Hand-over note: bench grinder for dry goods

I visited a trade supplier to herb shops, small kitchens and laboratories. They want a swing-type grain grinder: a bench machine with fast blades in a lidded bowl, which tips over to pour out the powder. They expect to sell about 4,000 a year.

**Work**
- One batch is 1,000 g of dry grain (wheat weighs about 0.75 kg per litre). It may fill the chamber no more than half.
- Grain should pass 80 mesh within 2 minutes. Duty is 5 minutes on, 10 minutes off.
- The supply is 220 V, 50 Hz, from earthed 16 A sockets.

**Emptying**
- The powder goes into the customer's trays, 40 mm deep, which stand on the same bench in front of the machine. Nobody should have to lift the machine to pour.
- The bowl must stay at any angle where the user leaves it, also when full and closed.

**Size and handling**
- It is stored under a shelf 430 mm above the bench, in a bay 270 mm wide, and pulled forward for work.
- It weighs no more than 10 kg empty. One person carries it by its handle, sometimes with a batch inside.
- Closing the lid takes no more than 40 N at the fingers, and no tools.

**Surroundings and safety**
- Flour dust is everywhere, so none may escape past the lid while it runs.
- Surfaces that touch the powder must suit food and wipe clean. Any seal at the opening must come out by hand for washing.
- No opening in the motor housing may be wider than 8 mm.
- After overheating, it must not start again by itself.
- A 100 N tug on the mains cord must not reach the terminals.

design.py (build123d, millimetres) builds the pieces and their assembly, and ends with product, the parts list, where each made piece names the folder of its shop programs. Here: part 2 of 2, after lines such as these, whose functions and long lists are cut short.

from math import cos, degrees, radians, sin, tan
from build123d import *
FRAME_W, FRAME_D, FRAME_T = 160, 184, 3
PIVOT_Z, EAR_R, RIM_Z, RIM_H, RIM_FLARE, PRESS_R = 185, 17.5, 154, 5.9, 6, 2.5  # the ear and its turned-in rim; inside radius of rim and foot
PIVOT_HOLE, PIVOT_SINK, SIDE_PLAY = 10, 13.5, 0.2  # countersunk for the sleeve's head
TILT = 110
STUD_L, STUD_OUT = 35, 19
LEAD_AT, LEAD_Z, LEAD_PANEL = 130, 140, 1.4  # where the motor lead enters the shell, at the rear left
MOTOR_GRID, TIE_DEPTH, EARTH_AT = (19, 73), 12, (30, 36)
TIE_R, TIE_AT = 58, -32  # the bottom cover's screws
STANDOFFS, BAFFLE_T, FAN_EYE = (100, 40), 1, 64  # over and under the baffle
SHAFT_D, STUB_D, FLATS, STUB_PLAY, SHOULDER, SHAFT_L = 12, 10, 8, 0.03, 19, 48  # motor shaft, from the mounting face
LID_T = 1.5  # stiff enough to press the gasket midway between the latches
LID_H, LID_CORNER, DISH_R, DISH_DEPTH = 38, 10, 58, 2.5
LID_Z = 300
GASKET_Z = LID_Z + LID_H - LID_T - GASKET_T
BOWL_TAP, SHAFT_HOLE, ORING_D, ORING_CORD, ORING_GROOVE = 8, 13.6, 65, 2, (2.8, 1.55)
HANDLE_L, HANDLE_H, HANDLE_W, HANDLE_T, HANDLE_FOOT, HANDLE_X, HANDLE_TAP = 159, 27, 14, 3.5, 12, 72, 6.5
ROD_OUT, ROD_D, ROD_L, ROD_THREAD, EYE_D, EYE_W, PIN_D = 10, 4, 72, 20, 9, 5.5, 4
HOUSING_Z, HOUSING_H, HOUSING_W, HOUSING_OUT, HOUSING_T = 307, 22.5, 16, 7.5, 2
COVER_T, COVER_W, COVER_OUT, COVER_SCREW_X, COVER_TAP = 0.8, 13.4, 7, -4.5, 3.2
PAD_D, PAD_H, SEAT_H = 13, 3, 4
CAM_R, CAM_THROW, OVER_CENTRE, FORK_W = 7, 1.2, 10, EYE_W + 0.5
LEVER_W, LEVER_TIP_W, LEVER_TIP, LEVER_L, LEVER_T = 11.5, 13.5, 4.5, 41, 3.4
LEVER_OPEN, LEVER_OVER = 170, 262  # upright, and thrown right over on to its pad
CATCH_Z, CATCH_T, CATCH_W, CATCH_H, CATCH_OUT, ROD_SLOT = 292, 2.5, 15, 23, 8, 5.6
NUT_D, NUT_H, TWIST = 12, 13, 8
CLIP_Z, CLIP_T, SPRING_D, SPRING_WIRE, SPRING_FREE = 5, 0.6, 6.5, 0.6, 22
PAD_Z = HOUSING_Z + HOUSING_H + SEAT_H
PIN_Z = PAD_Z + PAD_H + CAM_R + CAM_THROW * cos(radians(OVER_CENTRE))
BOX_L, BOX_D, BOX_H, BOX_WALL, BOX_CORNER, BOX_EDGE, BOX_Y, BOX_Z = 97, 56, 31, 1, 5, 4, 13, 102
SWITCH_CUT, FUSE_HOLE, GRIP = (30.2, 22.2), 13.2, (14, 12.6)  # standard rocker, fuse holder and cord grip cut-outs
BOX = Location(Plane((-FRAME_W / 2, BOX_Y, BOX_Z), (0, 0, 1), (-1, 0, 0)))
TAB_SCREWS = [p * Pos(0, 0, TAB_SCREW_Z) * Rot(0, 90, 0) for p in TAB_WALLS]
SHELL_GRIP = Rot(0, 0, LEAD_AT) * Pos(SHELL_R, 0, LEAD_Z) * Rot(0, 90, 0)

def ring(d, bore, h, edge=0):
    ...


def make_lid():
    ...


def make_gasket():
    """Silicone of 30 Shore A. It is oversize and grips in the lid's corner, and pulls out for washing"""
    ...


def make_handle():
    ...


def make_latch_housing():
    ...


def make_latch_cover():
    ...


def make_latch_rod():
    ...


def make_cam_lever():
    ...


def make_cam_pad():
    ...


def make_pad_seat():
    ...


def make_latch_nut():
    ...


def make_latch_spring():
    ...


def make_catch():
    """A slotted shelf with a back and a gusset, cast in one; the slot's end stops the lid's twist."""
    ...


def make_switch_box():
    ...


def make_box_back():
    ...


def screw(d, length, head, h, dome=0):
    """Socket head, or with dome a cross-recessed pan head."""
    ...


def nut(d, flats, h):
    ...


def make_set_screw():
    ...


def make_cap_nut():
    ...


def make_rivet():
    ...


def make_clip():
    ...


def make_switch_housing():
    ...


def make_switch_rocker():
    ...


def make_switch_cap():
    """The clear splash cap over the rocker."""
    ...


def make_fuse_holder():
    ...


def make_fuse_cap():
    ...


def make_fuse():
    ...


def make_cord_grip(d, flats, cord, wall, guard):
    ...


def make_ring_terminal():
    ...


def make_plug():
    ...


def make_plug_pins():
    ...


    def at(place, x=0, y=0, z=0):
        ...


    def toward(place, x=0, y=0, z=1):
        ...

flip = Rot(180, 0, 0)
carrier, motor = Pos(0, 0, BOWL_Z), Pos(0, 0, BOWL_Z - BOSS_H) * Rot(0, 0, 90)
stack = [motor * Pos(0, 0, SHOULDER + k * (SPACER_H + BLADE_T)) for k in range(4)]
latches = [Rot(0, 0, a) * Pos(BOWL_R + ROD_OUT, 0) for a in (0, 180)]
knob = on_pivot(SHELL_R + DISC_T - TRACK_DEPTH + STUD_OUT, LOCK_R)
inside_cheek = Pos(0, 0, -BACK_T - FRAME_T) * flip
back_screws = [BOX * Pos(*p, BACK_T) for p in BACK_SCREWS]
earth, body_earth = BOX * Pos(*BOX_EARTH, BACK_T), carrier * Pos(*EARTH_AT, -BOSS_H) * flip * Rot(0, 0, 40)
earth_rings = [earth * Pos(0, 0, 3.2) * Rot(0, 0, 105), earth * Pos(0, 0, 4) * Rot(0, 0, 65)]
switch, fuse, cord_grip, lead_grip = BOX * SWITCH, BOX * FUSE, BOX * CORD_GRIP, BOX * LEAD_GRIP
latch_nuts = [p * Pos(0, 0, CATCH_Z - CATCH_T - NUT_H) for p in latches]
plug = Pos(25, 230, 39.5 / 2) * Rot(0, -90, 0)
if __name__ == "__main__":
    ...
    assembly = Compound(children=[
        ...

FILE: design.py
        stack[3] * Pos(0, 0, 2) * make_cap_nut(),  # Cap nut-1
        *[p * Pos(0, 0, CATCH_Z) * make_catch() for p in latches],  # Catch
        Pos(0, 0, LID_Z) * make_lid(),  # Lid-1
        Pos(0, 0, GASKET_Z) * make_gasket(),  # Gasket-1
        Pos(0, 0, LID_Z + LID_H) * make_handle(),  # Handle-1
        *[Pos(x, 0, LID_Z + LID_H - LID_T) * flip * ring(9, 4.3, 0.8) for x in (HANDLE_X, -HANDLE_X)],  # Sealing washer
        *[Pos(x, 0, LID_Z + LID_H - LID_T - 0.8) * flip * screw(4, 6, 8, 3.1, 1.7) for x in (HANDLE_X, -HANDLE_X)],  # Handle screw
        *[p * Pos(0, 0, HOUSING_Z) * make_latch_housing() for p in latches],  # Latch housing
        *[p * Location(Plane((COVER_OUT, 0, HOUSING_Z + HOUSING_H / 2), (0, -1, 0), (-1, 0, 0))) * make_latch_cover() for p in latches],  # Latch cover
        *[p * Pos(COVER_SCREW_X, s * (COVER_W / 2 + COVER_T), HOUSING_Z + HOUSING_H / 2) * Rot(-90 * s, 0, 0) * screw(3, 4, 5.6, 2.4, 1.3) for p in latches for s in (1, -1)],  # Cover screw
        *[p * Pos(0, 0, PAD_Z - SEAT_H) * make_pad_seat() for p in latches],  # Pad seat
        *[p * Pos(0, 0, PAD_Z) * make_cam_pad() for p in latches],  # Cam pad
        *[p * Pos(0, 0, PIN_Z) * make_latch_rod() for p in latches],  # Latch rod
        *[p * Pos(0, 0, PIN_Z) * Rot(90, 0, 0) * make_cam_lever() for p in latches],  # Cam lever
        *[p * Pos(LEVER_W / 2, 0, PIN_Z) * Rot(0, 90, 0) * make_rivet() for p in latches],  # Lever rivet
        *[p * Pos(0, 0, HOUSING_Z + CLIP_Z) * make_clip() for p in latches],  # Rod clip
        *[p * Pos(0, 0, HOUSING_Z + CLIP_Z + CLIP_T) * make_latch_spring() for p in latches],  # Latch spring
        *[p * make_latch_nut() for p in latch_nuts],  # Latch nut
        *[p * Pos(0, -ROD_D / 2, NUT_H / 2) * Rot(90, 0, 0) * make_set_screw() for p in latch_nuts],  # Set screw
        BOX * make_switch_box(),  # Switch box-1
        BOX * make_box_back(),  # Box back-1
        *[p * inside_cheek * screw(4, 12, 8, 3.1, 1.7) for p in back_screws],  # Back screw
        *[p * nut(4, 7, 5) for p in back_screws],  # Back nut
        *[BOX * p * ring(6.2, 3.1, 0.8) for p in TAB_SCREWS],  # Box spring washer
        *[BOX * p * Pos(0, 0, 0.8) * screw(3, 5, 5.6, 2.4, 1.3) for p in TAB_SCREWS],  # Box screw
        switch * make_switch_housing(),  # Switch housing-1
        switch * Pos(0, 0, 1.1) * Rot(0, -8, 0) * make_switch_rocker(),  # Switch rocker-1
        switch * Pos(0, 0, 2.2) * make_switch_cap(),  # Switch cap-1
        fuse * make_fuse_holder(),  # Fuse holder-1
        fuse * Pos(0, 0, 4) * make_fuse_cap(),  # Fuse cap-1
        fuse * Pos(0, 0, -BOX_WALL) * flip * nut(13, 17, 3),  # Fuse nut-1
        fuse * Pos(0, 0, 6) * make_fuse(),  # Fuse-1
        *[p * make_cord_grip(*GRIP, 8, BOX_WALL, guard=45) for p in (cord_grip, lead_grip)],  # Cord guard
        SHELL_GRIP * make_cord_grip(*GRIP, 8, LEAD_PANEL, guard=45),  # Lead guard-1
        earth * inside_cheek * screw(4, 16, 8, 3.1, 1.7),  # Earth stud-1
        *[earth * Pos(0, 0, z) * nut(4, 7, 3.2) for z in (0, 5.7)],  # Earth nut
        *[p * make_ring_terminal() for p in (*earth_rings, body_earth)],  # Earth terminal
        *[p * Pos(0, 0, 0.8) * ring(7.6, 4.1, 0.9) for p in (earth_rings[1], body_earth)],  # Spring washer
        body_earth * Pos(0, 0, 1.7) * screw(4, 8, 8, 3.1, 1.7),  # Earth screw-1
        plug * make_plug(),  # Plug-1
        plug * make_plug_pins(),  # Plug pins-1
    ])

    def made(name, material, finish, **more):
        return {name: {"folder": name.lower().replace(" ", "_"), "material": material, "finish": finish, **more}}

    def unit(name, material, finish, grams, *threads):
        return {"bought": name, "material": material, "finish": finish, "grams": grams, "threads": list(threads)}

    def thread(male, d, pitch, start, end):
        return {"male": male, "d": d, "pitch": pitch, "from": start, "to": end}

    def copies(name, *numbers):
        return [f"{name}-{n}" for n in numbers or (1,)]

    def ones(*names):
        return [f"{name}-1" for name in names]

    def put(parts, way, travel=40, **more):
        return {"put": parts, "from": way, "travel": travel, **more}

    def wire(colour, *points, d=2.8):
        return {"d": d, "finish": colour, "through": [[body, at(place, *spot), toward(place, *way)] for body, place, spot, way in points]}

    SS, BRIGHT, GREY = "stainless steel 304", "polished stainless steel", "#8c8c8c paint"
    # The motor is the stock 95 x 40 frame, with its winding and shaft to order; only its outside is drawn
    MOTOR = ("universal motor 220 V, 2000 W, 25000 rpm idle, clockwise on the shaft end, 95 x 40 stator, capped brushes, hardened and ground "
             "shaft 12 with slinger, flats and M10 left-hand end, with self-holding thermal cut-out (resets only when switched off), suppressor and tab terminals")
    ROCKER = "lit rocker switch 32 x 25 with clear splash cap, cut-out 30.2 x 22.2, 2-pole, 16 A, 230 V, rated for a motor of 10 A"
    FRAME_STEEL = "structural steel S355"  # in its cold-forming grade S355MC (EN 10149-2), for the cheeks' tight bends
    HOLDER = "panel fuse holder for 6 x 30 fuses, 250 V 20 A, screw cap"
    FOOT, PLUG = "rubber foot 25 x 12, screw hole M5, 14 kg", "moulded earthed mains plug 16 A 250 V, with 2 m of cord 3 x 1.5 mm2"
    X, Y, Z, LEFT, BELOW = [1, 0, 0], [0, 1, 0], [0, 0, 1], [-1, 0, 0], [0, 0, -1]
    IN, OUT = (0, 0, -1), (0, 0, 1)
    sides = list(enumerate(latches, 1))
    drop = CAM_THROW * (1 + cos(radians(OVER_CENTRE)))
    levers_up = {f"lever {n}": LEVER_OPEN for n, _ in sides}

    product = {
        "name": "Swing-type grain grinder, 1000 g",
        "yearly": 4000,
        "pieces": {
            **made("Frame floor", FRAME_STEEL, GREY), **made("Right cheek", FRAME_STEEL, GREY), **made("Left cheek", FRAME_STEEL, GREY),
            **made("Pivot sleeve", "brass C360", "brass"), **made("Lock disc", SS, "stainless steel"),
            **made("Knob", "PA6-GF30", "#e81414 plastic"), **made("Shell", SS, BRIGHT),
            **made("Carrier", "aluminium A380", "black paint"), **made("Bottom cover", SS, "stainless steel"),  # the carrier's top is masked, to earth the bowl
            **made("Bowl", SS, BRIGHT), **made("Seal cover", SS, "stainless steel"),
            **made("Blade spacer", SS, "stainless steel"), **made("Baffle", "galvanised steel DX51D", "zinc steel"),
            **made("Sweeping blade", "stainless steel 420", "stainless steel"),
            **made("Crushing blade", "stainless steel 420", "stainless steel"),
            **made("Horn blade", "stainless steel 420", "stainless steel"),
            **made("Catch", SS, "stainless steel"), **made("Lid", SS, BRIGHT), **made("Gasket", "silicone", "white silicone"),
            **made("Handle", SS, "stainless steel"), **made("Latch housing", SS, "stainless steel"), **made("Latch cover", SS, BRIGHT),
            **made("Pad seat", "stainless steel 303", BRIGHT), **made("Cam pad", "PA6-GF30", "#f7941e plastic"),
            **made("Latch rod", SS, "stainless steel", threads=[thread(True, ROD_D, 0.7, [0, 0, -ROD_L], [0, 0, ROD_THREAD - ROD_L])]),
            **made("Latch nut", "stainless steel 303", BRIGHT, threads=[thread(False, ROD_D, 0.7, [0, 0, 0], [0, 0, NUT_H])]),
            **made("Cam lever", SS, BRIGHT), **made("Latch spring", SS, "stainless steel"),
            **made("Switch box", SS, BRIGHT), **made("Box back", SS, "stainless steel"),
            # The screws of body, lid and pivots carry a locking patch, and the rivets are semi-tubular, so that the levers stay free
            **{name: {"bought": size, "material": SS, "finish": "stainless steel"} for name, size in {
                "Foot screw": "ISO7045 M5x8", "Pivot screw": "ISO4762 M6x25", "Pivot washer": "ISO7089 M6", "Jam nut": "ISO4032 M6",
                "Disc screw": "ISO10642 M4x16", "Knob stud": f"ISO4017 M6x{STUD_L}",
                "Motor screw": "ISO10642 M5x20", "Bowl screw": "ISO7045 M4x12", "Blade washer": "ISO7089 M10",
                "Handle screw": "ISO7045 M4x6", "Cover screw": "ISO7045 M3x4", "Lever rivet": f"RIVET {PIN_D}x{LEVER_W}",
                "Rod clip": "DIN6799 3.2", "Box screw": "ISO7045 M3x5", "Back screw": "ISO7045 M4x12", "Back nut": "ISO10511 M4",
                "Bottom screw": "ISO7045 M4x6", "Earth stud": "ISO7045 M4x16", "Earth nut": "ISO4032 M4", "Earth screw": "ISO7045 M4x8"}.items()},
            **{name: unit(f"brass pillar M4 x {length}, hexagon 7, stud 8 long and tapped end", "brass", "brass", grams,
                          thread(True, 4, 0.7, [0, 0, 0], [0, 0, 8]), thread(False, 4, 0.7, [0, 0, -length], [0, 0, 8 - length]))
               for name, length, grams in zip(("Standoff", "Short standoff"), STANDOFFS, (36, 14.4))},
            "Sealing washer": {"bought": "NYLON M4"}, "Bowl washer": {"bought": "NYLON M4"},
            "Cap nut": unit("dome nut DIN 1587 M10, left-hand thread", SS, "stainless steel", 20, thread(False, STUB_D, 1.5, [0, 0, 0], [0, 0, 12])),
            "Shaft seal": unit("rotary shaft seal 12 x 22 x 7, stainless case, two food-grade PTFE lips, dry running to 30 m/s", "PTFE", "stainless steel", 6),
            "Bowl O-ring": {"bought": f"ORING {ORING_D}x{ORING_CORD}", "material": "silicone", "finish": "white silicone"},
            "Spring washer": unit("spring lock washer M4, DIN 127 B, 4.1 x 7.6 x 0.9", "zinc steel", "zinc steel", 0.2),
            "Box spring washer": unit("spring lock washer M3, DIN 127 B, 3.1 x 6.2 x 0.8", SS, "stainless steel", 0.1),
            "Set screw": unit("set screw with nylon tip M3 x 4, socket 1.5", SS, "stainless steel", 0.1, thread(True, 3, 0.5, [0, 0, 0.75], [0, 0, 4])),
            "Weld nut": unit("hexagon weld nut DIN 929 M6", "mild steel S235", "steel", 2.5, thread(False, 6, 1, [0, 0, -0.7], [0, 0, 4.3])),
            "Foot": unit(FOOT, "rubber", "black rubber", 5.2), "Foot washer": unit(FOOT, "zinc steel", "zinc steel", 0.8),
            "Motor bridges": unit(MOTOR, "aluminium", "aluminium", 228, *[thread(False, 5, 0.8, at(p), at(p, z=-10)) for p in GridLocations(*MOTOR_GRID[::-1], 2, 2)]),
            "Motor stator": unit(MOTOR, "silicon steel", "grey steel", 920), "Motor coils": unit(MOTOR, "copper", "copper", 388),

            "Motor rotor": unit(MOTOR, "stainless steel 420", "steel", 1160, thread(True, STUB_D, 1.5, [0, 0, SHAFT_L], [0, 0, SHAFT_L - 12.5])),
            "Switch housing": unit(ROCKER, "pa66", "black plastic", 12), "Switch rocker": unit(ROCKER, "pc", "red plastic", 4),
            "Switch cap": unit(ROCKER, "silicone", "clear", 0.7),
            "Fuse holder": unit(HOLDER, "bakelite", "black plastic", 9, thread(True, 13, 1, [0, 0, 0], [0, 0, -12]), thread(False, 10, 1, [0, 0, 4], [0, 0, -3])),
            "Fuse cap": unit(HOLDER, "bakelite", "black plastic", 4, thread(True, 10, 1, [0, 0, 0], [0, 0, -6])),
            "Fuse": unit("ceramic cartridge fuse 6 x 30, slow, 15 A 250 V", "ceramic", "white", 2),
            "Fuse nut": unit("panel nut M13 x 1", "pa6", "black plastic", 0.5, thread(False, 13, 1, [0, 0, 0], [0, 0, 3])),
            **{name: unit(f"strain relief bushing with flexible guard 45 long, hole 14 x 12.6, panel {wall}, round cord 8", "pvc", "black plastic", 5.5)
               for name, wall in (("Cord guard", BOX_WALL), ("Lead guard", LEAD_PANEL))},
            "Earth terminal": unit("bare crimp ring terminal M4, 1.5-2.5 mm2", "copper, tinned", "tin", 0.8),
            "Plug": unit(PLUG, "pvc", "black plastic", 257), "Plug pins": unit(PLUG, "brass, nickel plated", "nickel", 7),
        },
        "bodies": {
            "frame": ["Frame floor-1"],
            "body": [*ones("Shell", "Carrier", "Bottom cover", "Motor bridges", "Motor stator", "Motor coils", "Shaft seal", "Bowl", "Seal cover", "Bowl O-ring",
                           "Lock disc", "Disc screw", "Pivot washer", "Jam nut", "Earth screw", "Lead guard"), "Earth terminal-3", "Spring washer-2",
                     *[c for name in ("Pivot sleeve", "Pivot screw", "Bottom screw", "Catch", "Baffle", "Standoff", "Short standoff") for c in copies(name, 1, 2)],
                     *[c for name in ("Motor screw", "Bowl washer", "Bowl screw") for c in copies(name, 1, 2, 3, 4)]],
            "rotor": [*ones("Motor rotor", "Sweeping blade", "Crushing blade", "Horn blade", "Blade washer", "Cap nut"), *copies("Blade spacer", 1, 2, 3)],
            "lid": [*ones("Lid", "Gasket", "Handle"), *copies("Cover screw", 1, 2, 3, 4),
                    *[c for name in ("Handle screw", "Sealing washer", "Latch housing", "Latch cover", "Pad seat", "Cam pad", "Latch spring") for c in copies(name, 1, 2)]],
            **{f"rod {n}": [f"Latch rod-{n}", f"Rod clip-{n}", f"Latch nut-{n}", f"Set screw-{n}"] for n, _ in sides},
            **{f"lever {n}": [f"Cam lever-{n}", f"Lever rivet-{n}"] for n, _ in sides},
            "knob": ones("Knob", "Knob stud"),
            "rocker": ones("Switch rocker"),
        },

        "joins": [
            *[[c, "Frame floor-1", "weld"] for c in ones("Right cheek", "Left cheek")],  # MIG butt welds in a jig, ground flush
            ["Weld nut-1", "Right cheek-1", "weld"],  # projection weld
            *[[f"Catch-{n}", "Bowl-1", "weld"] for n in (1, 2)],  # TIG
            *[[f"Latch housing-{n}", "Lid-1", "weld"] for n in (1, 2)],  # TIG
            ["Gasket-1", "Lid-1", "press"], ["Shaft seal-1", "Seal cover-1", "press"],
            ["Knob-1", "Knob stud-1", "overmould"], ["Switch housing-1", "Switch box-1", "snap"],
            *[[c, "Switch box-1", "snap"] for c in copies("Cord guard", 1, 2)], ["Lead guard-1", "Shell-1", "snap"],
        ],
        "joints": [
            {"name": "tilt", "type": "hinge", "on": "frame", "moves": "body", "at": [0, 0, PIVOT_Z], "axis": X, "range": [0, TILT],
             "after": {"lock": 360}, "holds_by": ["Knob stud-1", "Lock disc-1"]},
            {"name": "lock", "type": "screw", "on": "frame", "moves": "knob", "at": at(knob), "axis": X, "pitch": 1, "range": [0, 15 * 360], "comes_out": True},
            {"name": "blades", "type": "hinge", "on": "body", "moves": "rotor", "at": at(motor), "axis": BELOW},
            {"name": "lid", "type": "turn-slide", "on": "body", "moves": "lid", "at": [0, 0, LID_Z], "axis": Z,
             "range": {"turn": [0, TWIST], "slide": [0, 90]}, "after": {**levers_up, "lid.turn": TWIST}, "comes_out": True, "holds_by": "hand"},
            # A rod can also swivel in its housing while its lever is up
            *[{"name": f"rod {n}", "type": "slide", "on": "lid", "moves": f"rod {n}", "at": at(p, z=PIN_Z), "axis": Z, "range": [-drop, 0]} for n, p in sides],
            *[{"name": f"lever {n}", "type": "hinge", "on": f"rod {n}", "moves": f"lever {n}", "at": at(p, z=PIN_Z), "axis": toward(p, -1, 0, 0),
               "range": [0, LEVER_OVER], "holds_by": [f"Cam lever-{n}", f"Cam pad-{n}"]} for n, p in sides],
            {"name": "switch", "type": "hinge", "on": "frame", "moves": "rocker", "at": at(switch, z=1.1), "axis": toward(switch, 0, 1, 0), "range": [0, 16]},
        ],
        "stops": [*[{"joint": "tilt", "at": a, "between": ["Lock disc-1", "Knob stud-1"]} for a in (0, TILT)],
                  *[{"joint": f"lever {n}", "at": 0, "between": [f"Cam lever-{n}", f"Cam pad-{n}"]} for n, _ in sides]],
        "followers": [{"joint": f"rod {n}", "between": [f"Cam lever-{n}", f"Cam pad-{n}"], "toward": -1} for n, _ in sides],
        "springs": [{"copy": f"Latch spring-{n}", "from": [f"rod {n}", at(p, z=HOUSING_Z + CLIP_Z + CLIP_T)],
                     "to": ["lid", at(p, z=HOUSING_Z + HOUSING_H - HOUSING_T)]} for n, p in sides],
        # Live runs fuse - rocker - field coil - armature - field coil - rocker - neutral
        "cables": [  # the wires end in insulated flag receptacles
            wire("black rubber", ("frame", plug, (0, 0, 62), OUT), ("frame", Pos(-80, 175, 22), (0, 0, 0), (-0.4, -1, 0.5)),
                 ("frame", cord_grip, (0, 0, 45), IN), ("frame", cord_grip, (0, 0, -11), IN), d=8),  # mains cord
            wire("brown plastic", ("frame", cord_grip, (0, 2, -11), IN), ("frame", fuse, (0, 0, -34), OUT)),  # live to the fuse
            wire("brown plastic", ("frame", fuse, (0, 5.8, -26), IN), ("frame", switch, (-10, 5.5, -25), OUT)),  # fuse to the rocker
            wire("blue plastic", ("frame", cord_grip, (-2, 0, -11), IN), ("frame", switch, (-10, -5.5, -25), OUT)),  # neutral to its other pole
            wire("green plastic", ("frame", cord_grip, (0, -2, -11), IN), ("frame", earth_rings[0], (14, 0, 2), LEFT)),  # earth to the frame
            wire("brown plastic", ("frame", switch, (10, 5.5, -25), IN), ("frame", lead_grip, (0, 2, -11), OUT)),  # both poles and earth to the motor lead
            wire("blue plastic", ("frame", switch, (10, -5.5, -25), IN), ("frame", lead_grip, (-2, 0, -11), OUT)),
            wire("green plastic", ("frame", earth_rings[1], (14, 0, 2), X), ("frame", lead_grip, (0, -2, -11), OUT)),
            wire("black rubber", ("frame", lead_grip, (0, 0, -11), OUT), ("frame", lead_grip, (0, 0, 45), OUT), ("frame", Pos(-94, 135, 95), (0, 0, 0), (0, 0.2, -1)),
                 ("frame", Pos(-90, 170, 62), (0, 0, 0), Y), ("frame", Pos(-84, 205, 95), (0, 0, 0), Z),
                 ("body", SHELL_GRIP, (0, 0, 45), IN), ("body", SHELL_GRIP, (0, 0, -11), IN),
                 d=8),  # motor lead, 3 x 1.5 mm2; its loop hangs free and pays out for the tilt
            wire("brown plastic", ("body", SHELL_GRIP, (2, -1, -11), (1, 0, -0.5)), ("body", motor, (24, 28, -80), (-0.6, -0.7, 0.4))),  # live to one field coil
            wire("blue plastic", ("body", SHELL_GRIP, (1, -2, -11), (1, -1, -0.3)), ("body", motor, (54, 0, -78), (0, -1, 0)),
                 ("body", motor, (24, -28, -80), (-0.6, 0.7, 0.4))),  # neutral to the other
            wire("green plastic", ("body", SHELL_GRIP, (-2, -1, -11), (-1, -1, -0.3)), ("body", motor, (52, 0, -30), (0, -1, 0)),
                 ("body", motor, (42, -38, -20), (0, -0.3, 1)), ("body", body_earth, (14, 0, 2), LEFT)),  # earth to the carrier
        ],
        "order": [  # weldments are coated or passivated before more is fitted, and each cord grip goes in with its lead
            put(["Frame floor-1"], Z), {"group": "cheek", "steps": [put(["Right cheek-1"], Z), put(["Weld nut-1"], X)]}, put(["@cheek"], X), put(["Left cheek-1"], LEFT),
            *[put([f"Foot-{n}", f"Foot washer-{n}"], BELOW) for n in (1, 2, 3, 4)], put(copies("Foot screw", 1, 2, 3, 4), BELOW),
            put(["Box back-1"], LEFT), put([*copies("Back screw", 1, 2), "Earth stud-1"], X), put(copies("Back nut", 1, 2), LEFT),
            *[put([c], LEFT) for c in ("Earth nut-1", "Earth terminal-1", "Earth terminal-2", "Spring washer-1", "Earth nut-2")],
            {"group": "box", "steps": [
                put(["Switch box-1"], Z), put(ones("Switch housing", "Switch rocker", "Switch cap"), toward(switch)), put(["Fuse holder-1"], toward(fuse), 50),
                {"put": ["Fuse nut-1"], "path": [toward(fuse, z=-35), [40, 0, 0]]}, *[put([c], toward(fuse), 50) for c in ones("Fuse", "Fuse cap")],
                put(copies("Cord guard", 1, 2), Y)]},
            {"group": "bowl", "steps": [put(["Bowl-1"], Z), put(["Catch-1"], X), put(["Catch-2"], LEFT)]},
            {"group": "cover", "steps": [put(["Seal cover-1"], Z), put(["Shaft seal-1"], BELOW), put(["Bowl O-ring-1"], BELOW)]},
            {"group": "body", "steps": [
                put(["Carrier-1"], Z), *[put([c], BELOW, 50) for c in ("Earth terminal-3", "Spring washer-2", "Earth screw-1")],
                put(ones("Motor bridges", "Motor stator", "Motor coils", "Motor rotor"), BELOW, 100), put(copies("Motor screw", 1, 2, 3, 4), Z),
                put(copies("Standoff", 1, 2), BELOW, 130),
                *[put([f"Baffle-{n}"], toward(Rot(0, 0, TIE_AT), 0, side, 0), 80) for n, side in ((2, -1), (1, 1))], put(copies("Short standoff", 1, 2), BELOW, 30),
                # The motor lead is wired on first, and drawn out through its hole as the shell goes up
                put(["Shell-1"], BELOW, 170), put(["Lead guard-1"], toward(SHELL_GRIP)), put(["Lock disc-1"], X), put(["Disc screw-1"], X),
                put(["Bottom cover-1"], BELOW), put(copies("Bottom screw", 1, 2), BELOW),
                put(["@bowl"], Z, 50), put(["@cover"], Z, 120),
                put(copies("Bowl washer", 1, 2, 3, 4), Z, 130), put(copies("Bowl screw", 1, 2, 3, 4), Z, 130),
                *[put([c], Z, 120) for c in ("Blade spacer-1", "Sweeping blade-1", "Blade spacer-2", "Crushing blade-1", "Blade spacer-3", "Horn blade-1", "Blade washer-1", "Cap nut-1")]]},
            put(["@body"], Y, 200), *[put([c], [0, -1, 0], 110) for c in ones("Pivot washer", "Jam nut")],
            put(["Pivot sleeve-1"], X), put(["Pivot sleeve-2"], LEFT), put(["Pivot screw-1"], X, 60), put(["Pivot screw-2"], LEFT, 60),
            put(["@box"], LEFT), *[put([f"{name}-{n}"], way, 30) for n, way in ((1, Y), (2, BELOW)) for name in ("Box spring washer", "Box screw")],
            {"group": "knob", "steps": [put(["Knob stud-1"], Z), put(["Knob-1"], X)]}, put(["@knob"], X),
            {"group": "lid", "steps": [
                put(["Lid-1"], Z), put(["Latch housing-1"], X), put(["Latch housing-2"], LEFT),
                put(["Handle-1"], Z), put(copies("Sealing washer", 1, 2), BELOW, 70), put(copies("Handle screw", 1, 2), BELOW, 70),
                put(["Gasket-1"], BELOW, 70), put(copies("Pad seat", 1, 2), Z), put(copies("Cam pad", 1, 2), Z),
                *[step for n, p in sides for step in (
                    put([f"Latch spring-{n}"], toward(p, 1, 0, 0)), put([f"Latch rod-{n}"], Z, 100), put([f"Rod clip-{n}"], toward(p, 1, 0, 0)),
                    put([f"Latch cover-{n}"], toward(p, 1, 0, 0)), put([f"Cover screw-{2 * n - 1}"], toward(p, 0, 1, 0)), put([f"Cover screw-{2 * n}"], toward(p, 0, -1, 0)),
                    put([f"Cam lever-{n}"], toward(p, 0, -1, 0)), put([f"Lever rivet-{n}"], toward(p, 1, 0, 0)),
                    put([f"Latch nut-{n}"], BELOW, 25), put([f"Set screw-{n}"], toward(p, 0, -1, 0)))]]},
            put(["@lid"], Z, 70, turn={"at": [0, 0, LID_Z], "axis": Z, "angle": TWIST}), put(ones("Plug", "Plug pins"), Y),
        ],
        "show": [
            {"move": {"switch": 16}, "seconds": 0.3}, {"move": {"blades": 1440}, "seconds": 0.7, "steady": True}, {"move": {"switch": 0}, "seconds": 0.3},
            {"move": levers_up, "seconds": 1}, {"move": {"lid.turn": TWIST}, "seconds": 0.4}, {"move": {"lid.slide": 90}, "seconds": 0.8},
            {"move": {"lock": 360}, "seconds": 0.6}, {"move": {"tilt": TILT}, "seconds": 2},
        ],
        # The right ear turns between the sleeve's head and the lock disc: its countersink is held within 0.1 of its depth from the rim's edge, datum A
        "tolerances": {"Right cheek": {"general": "ISO 2768-mK", "datums": [[0, EAR_R - FRAME_T / 2, -RIM_H], [0, PIVOT_HOLE / 2, 0.5 - FRAME_T]]}},
        "carries": [{"on": ["Bowl-1"], "newtons": 10}],
        "spec": {"volts": 220, "watts": 2000, "size": [236, None, 365], "loads": [{"on": "Handle-1", "newtons": 115, "way": Z}]},
    }
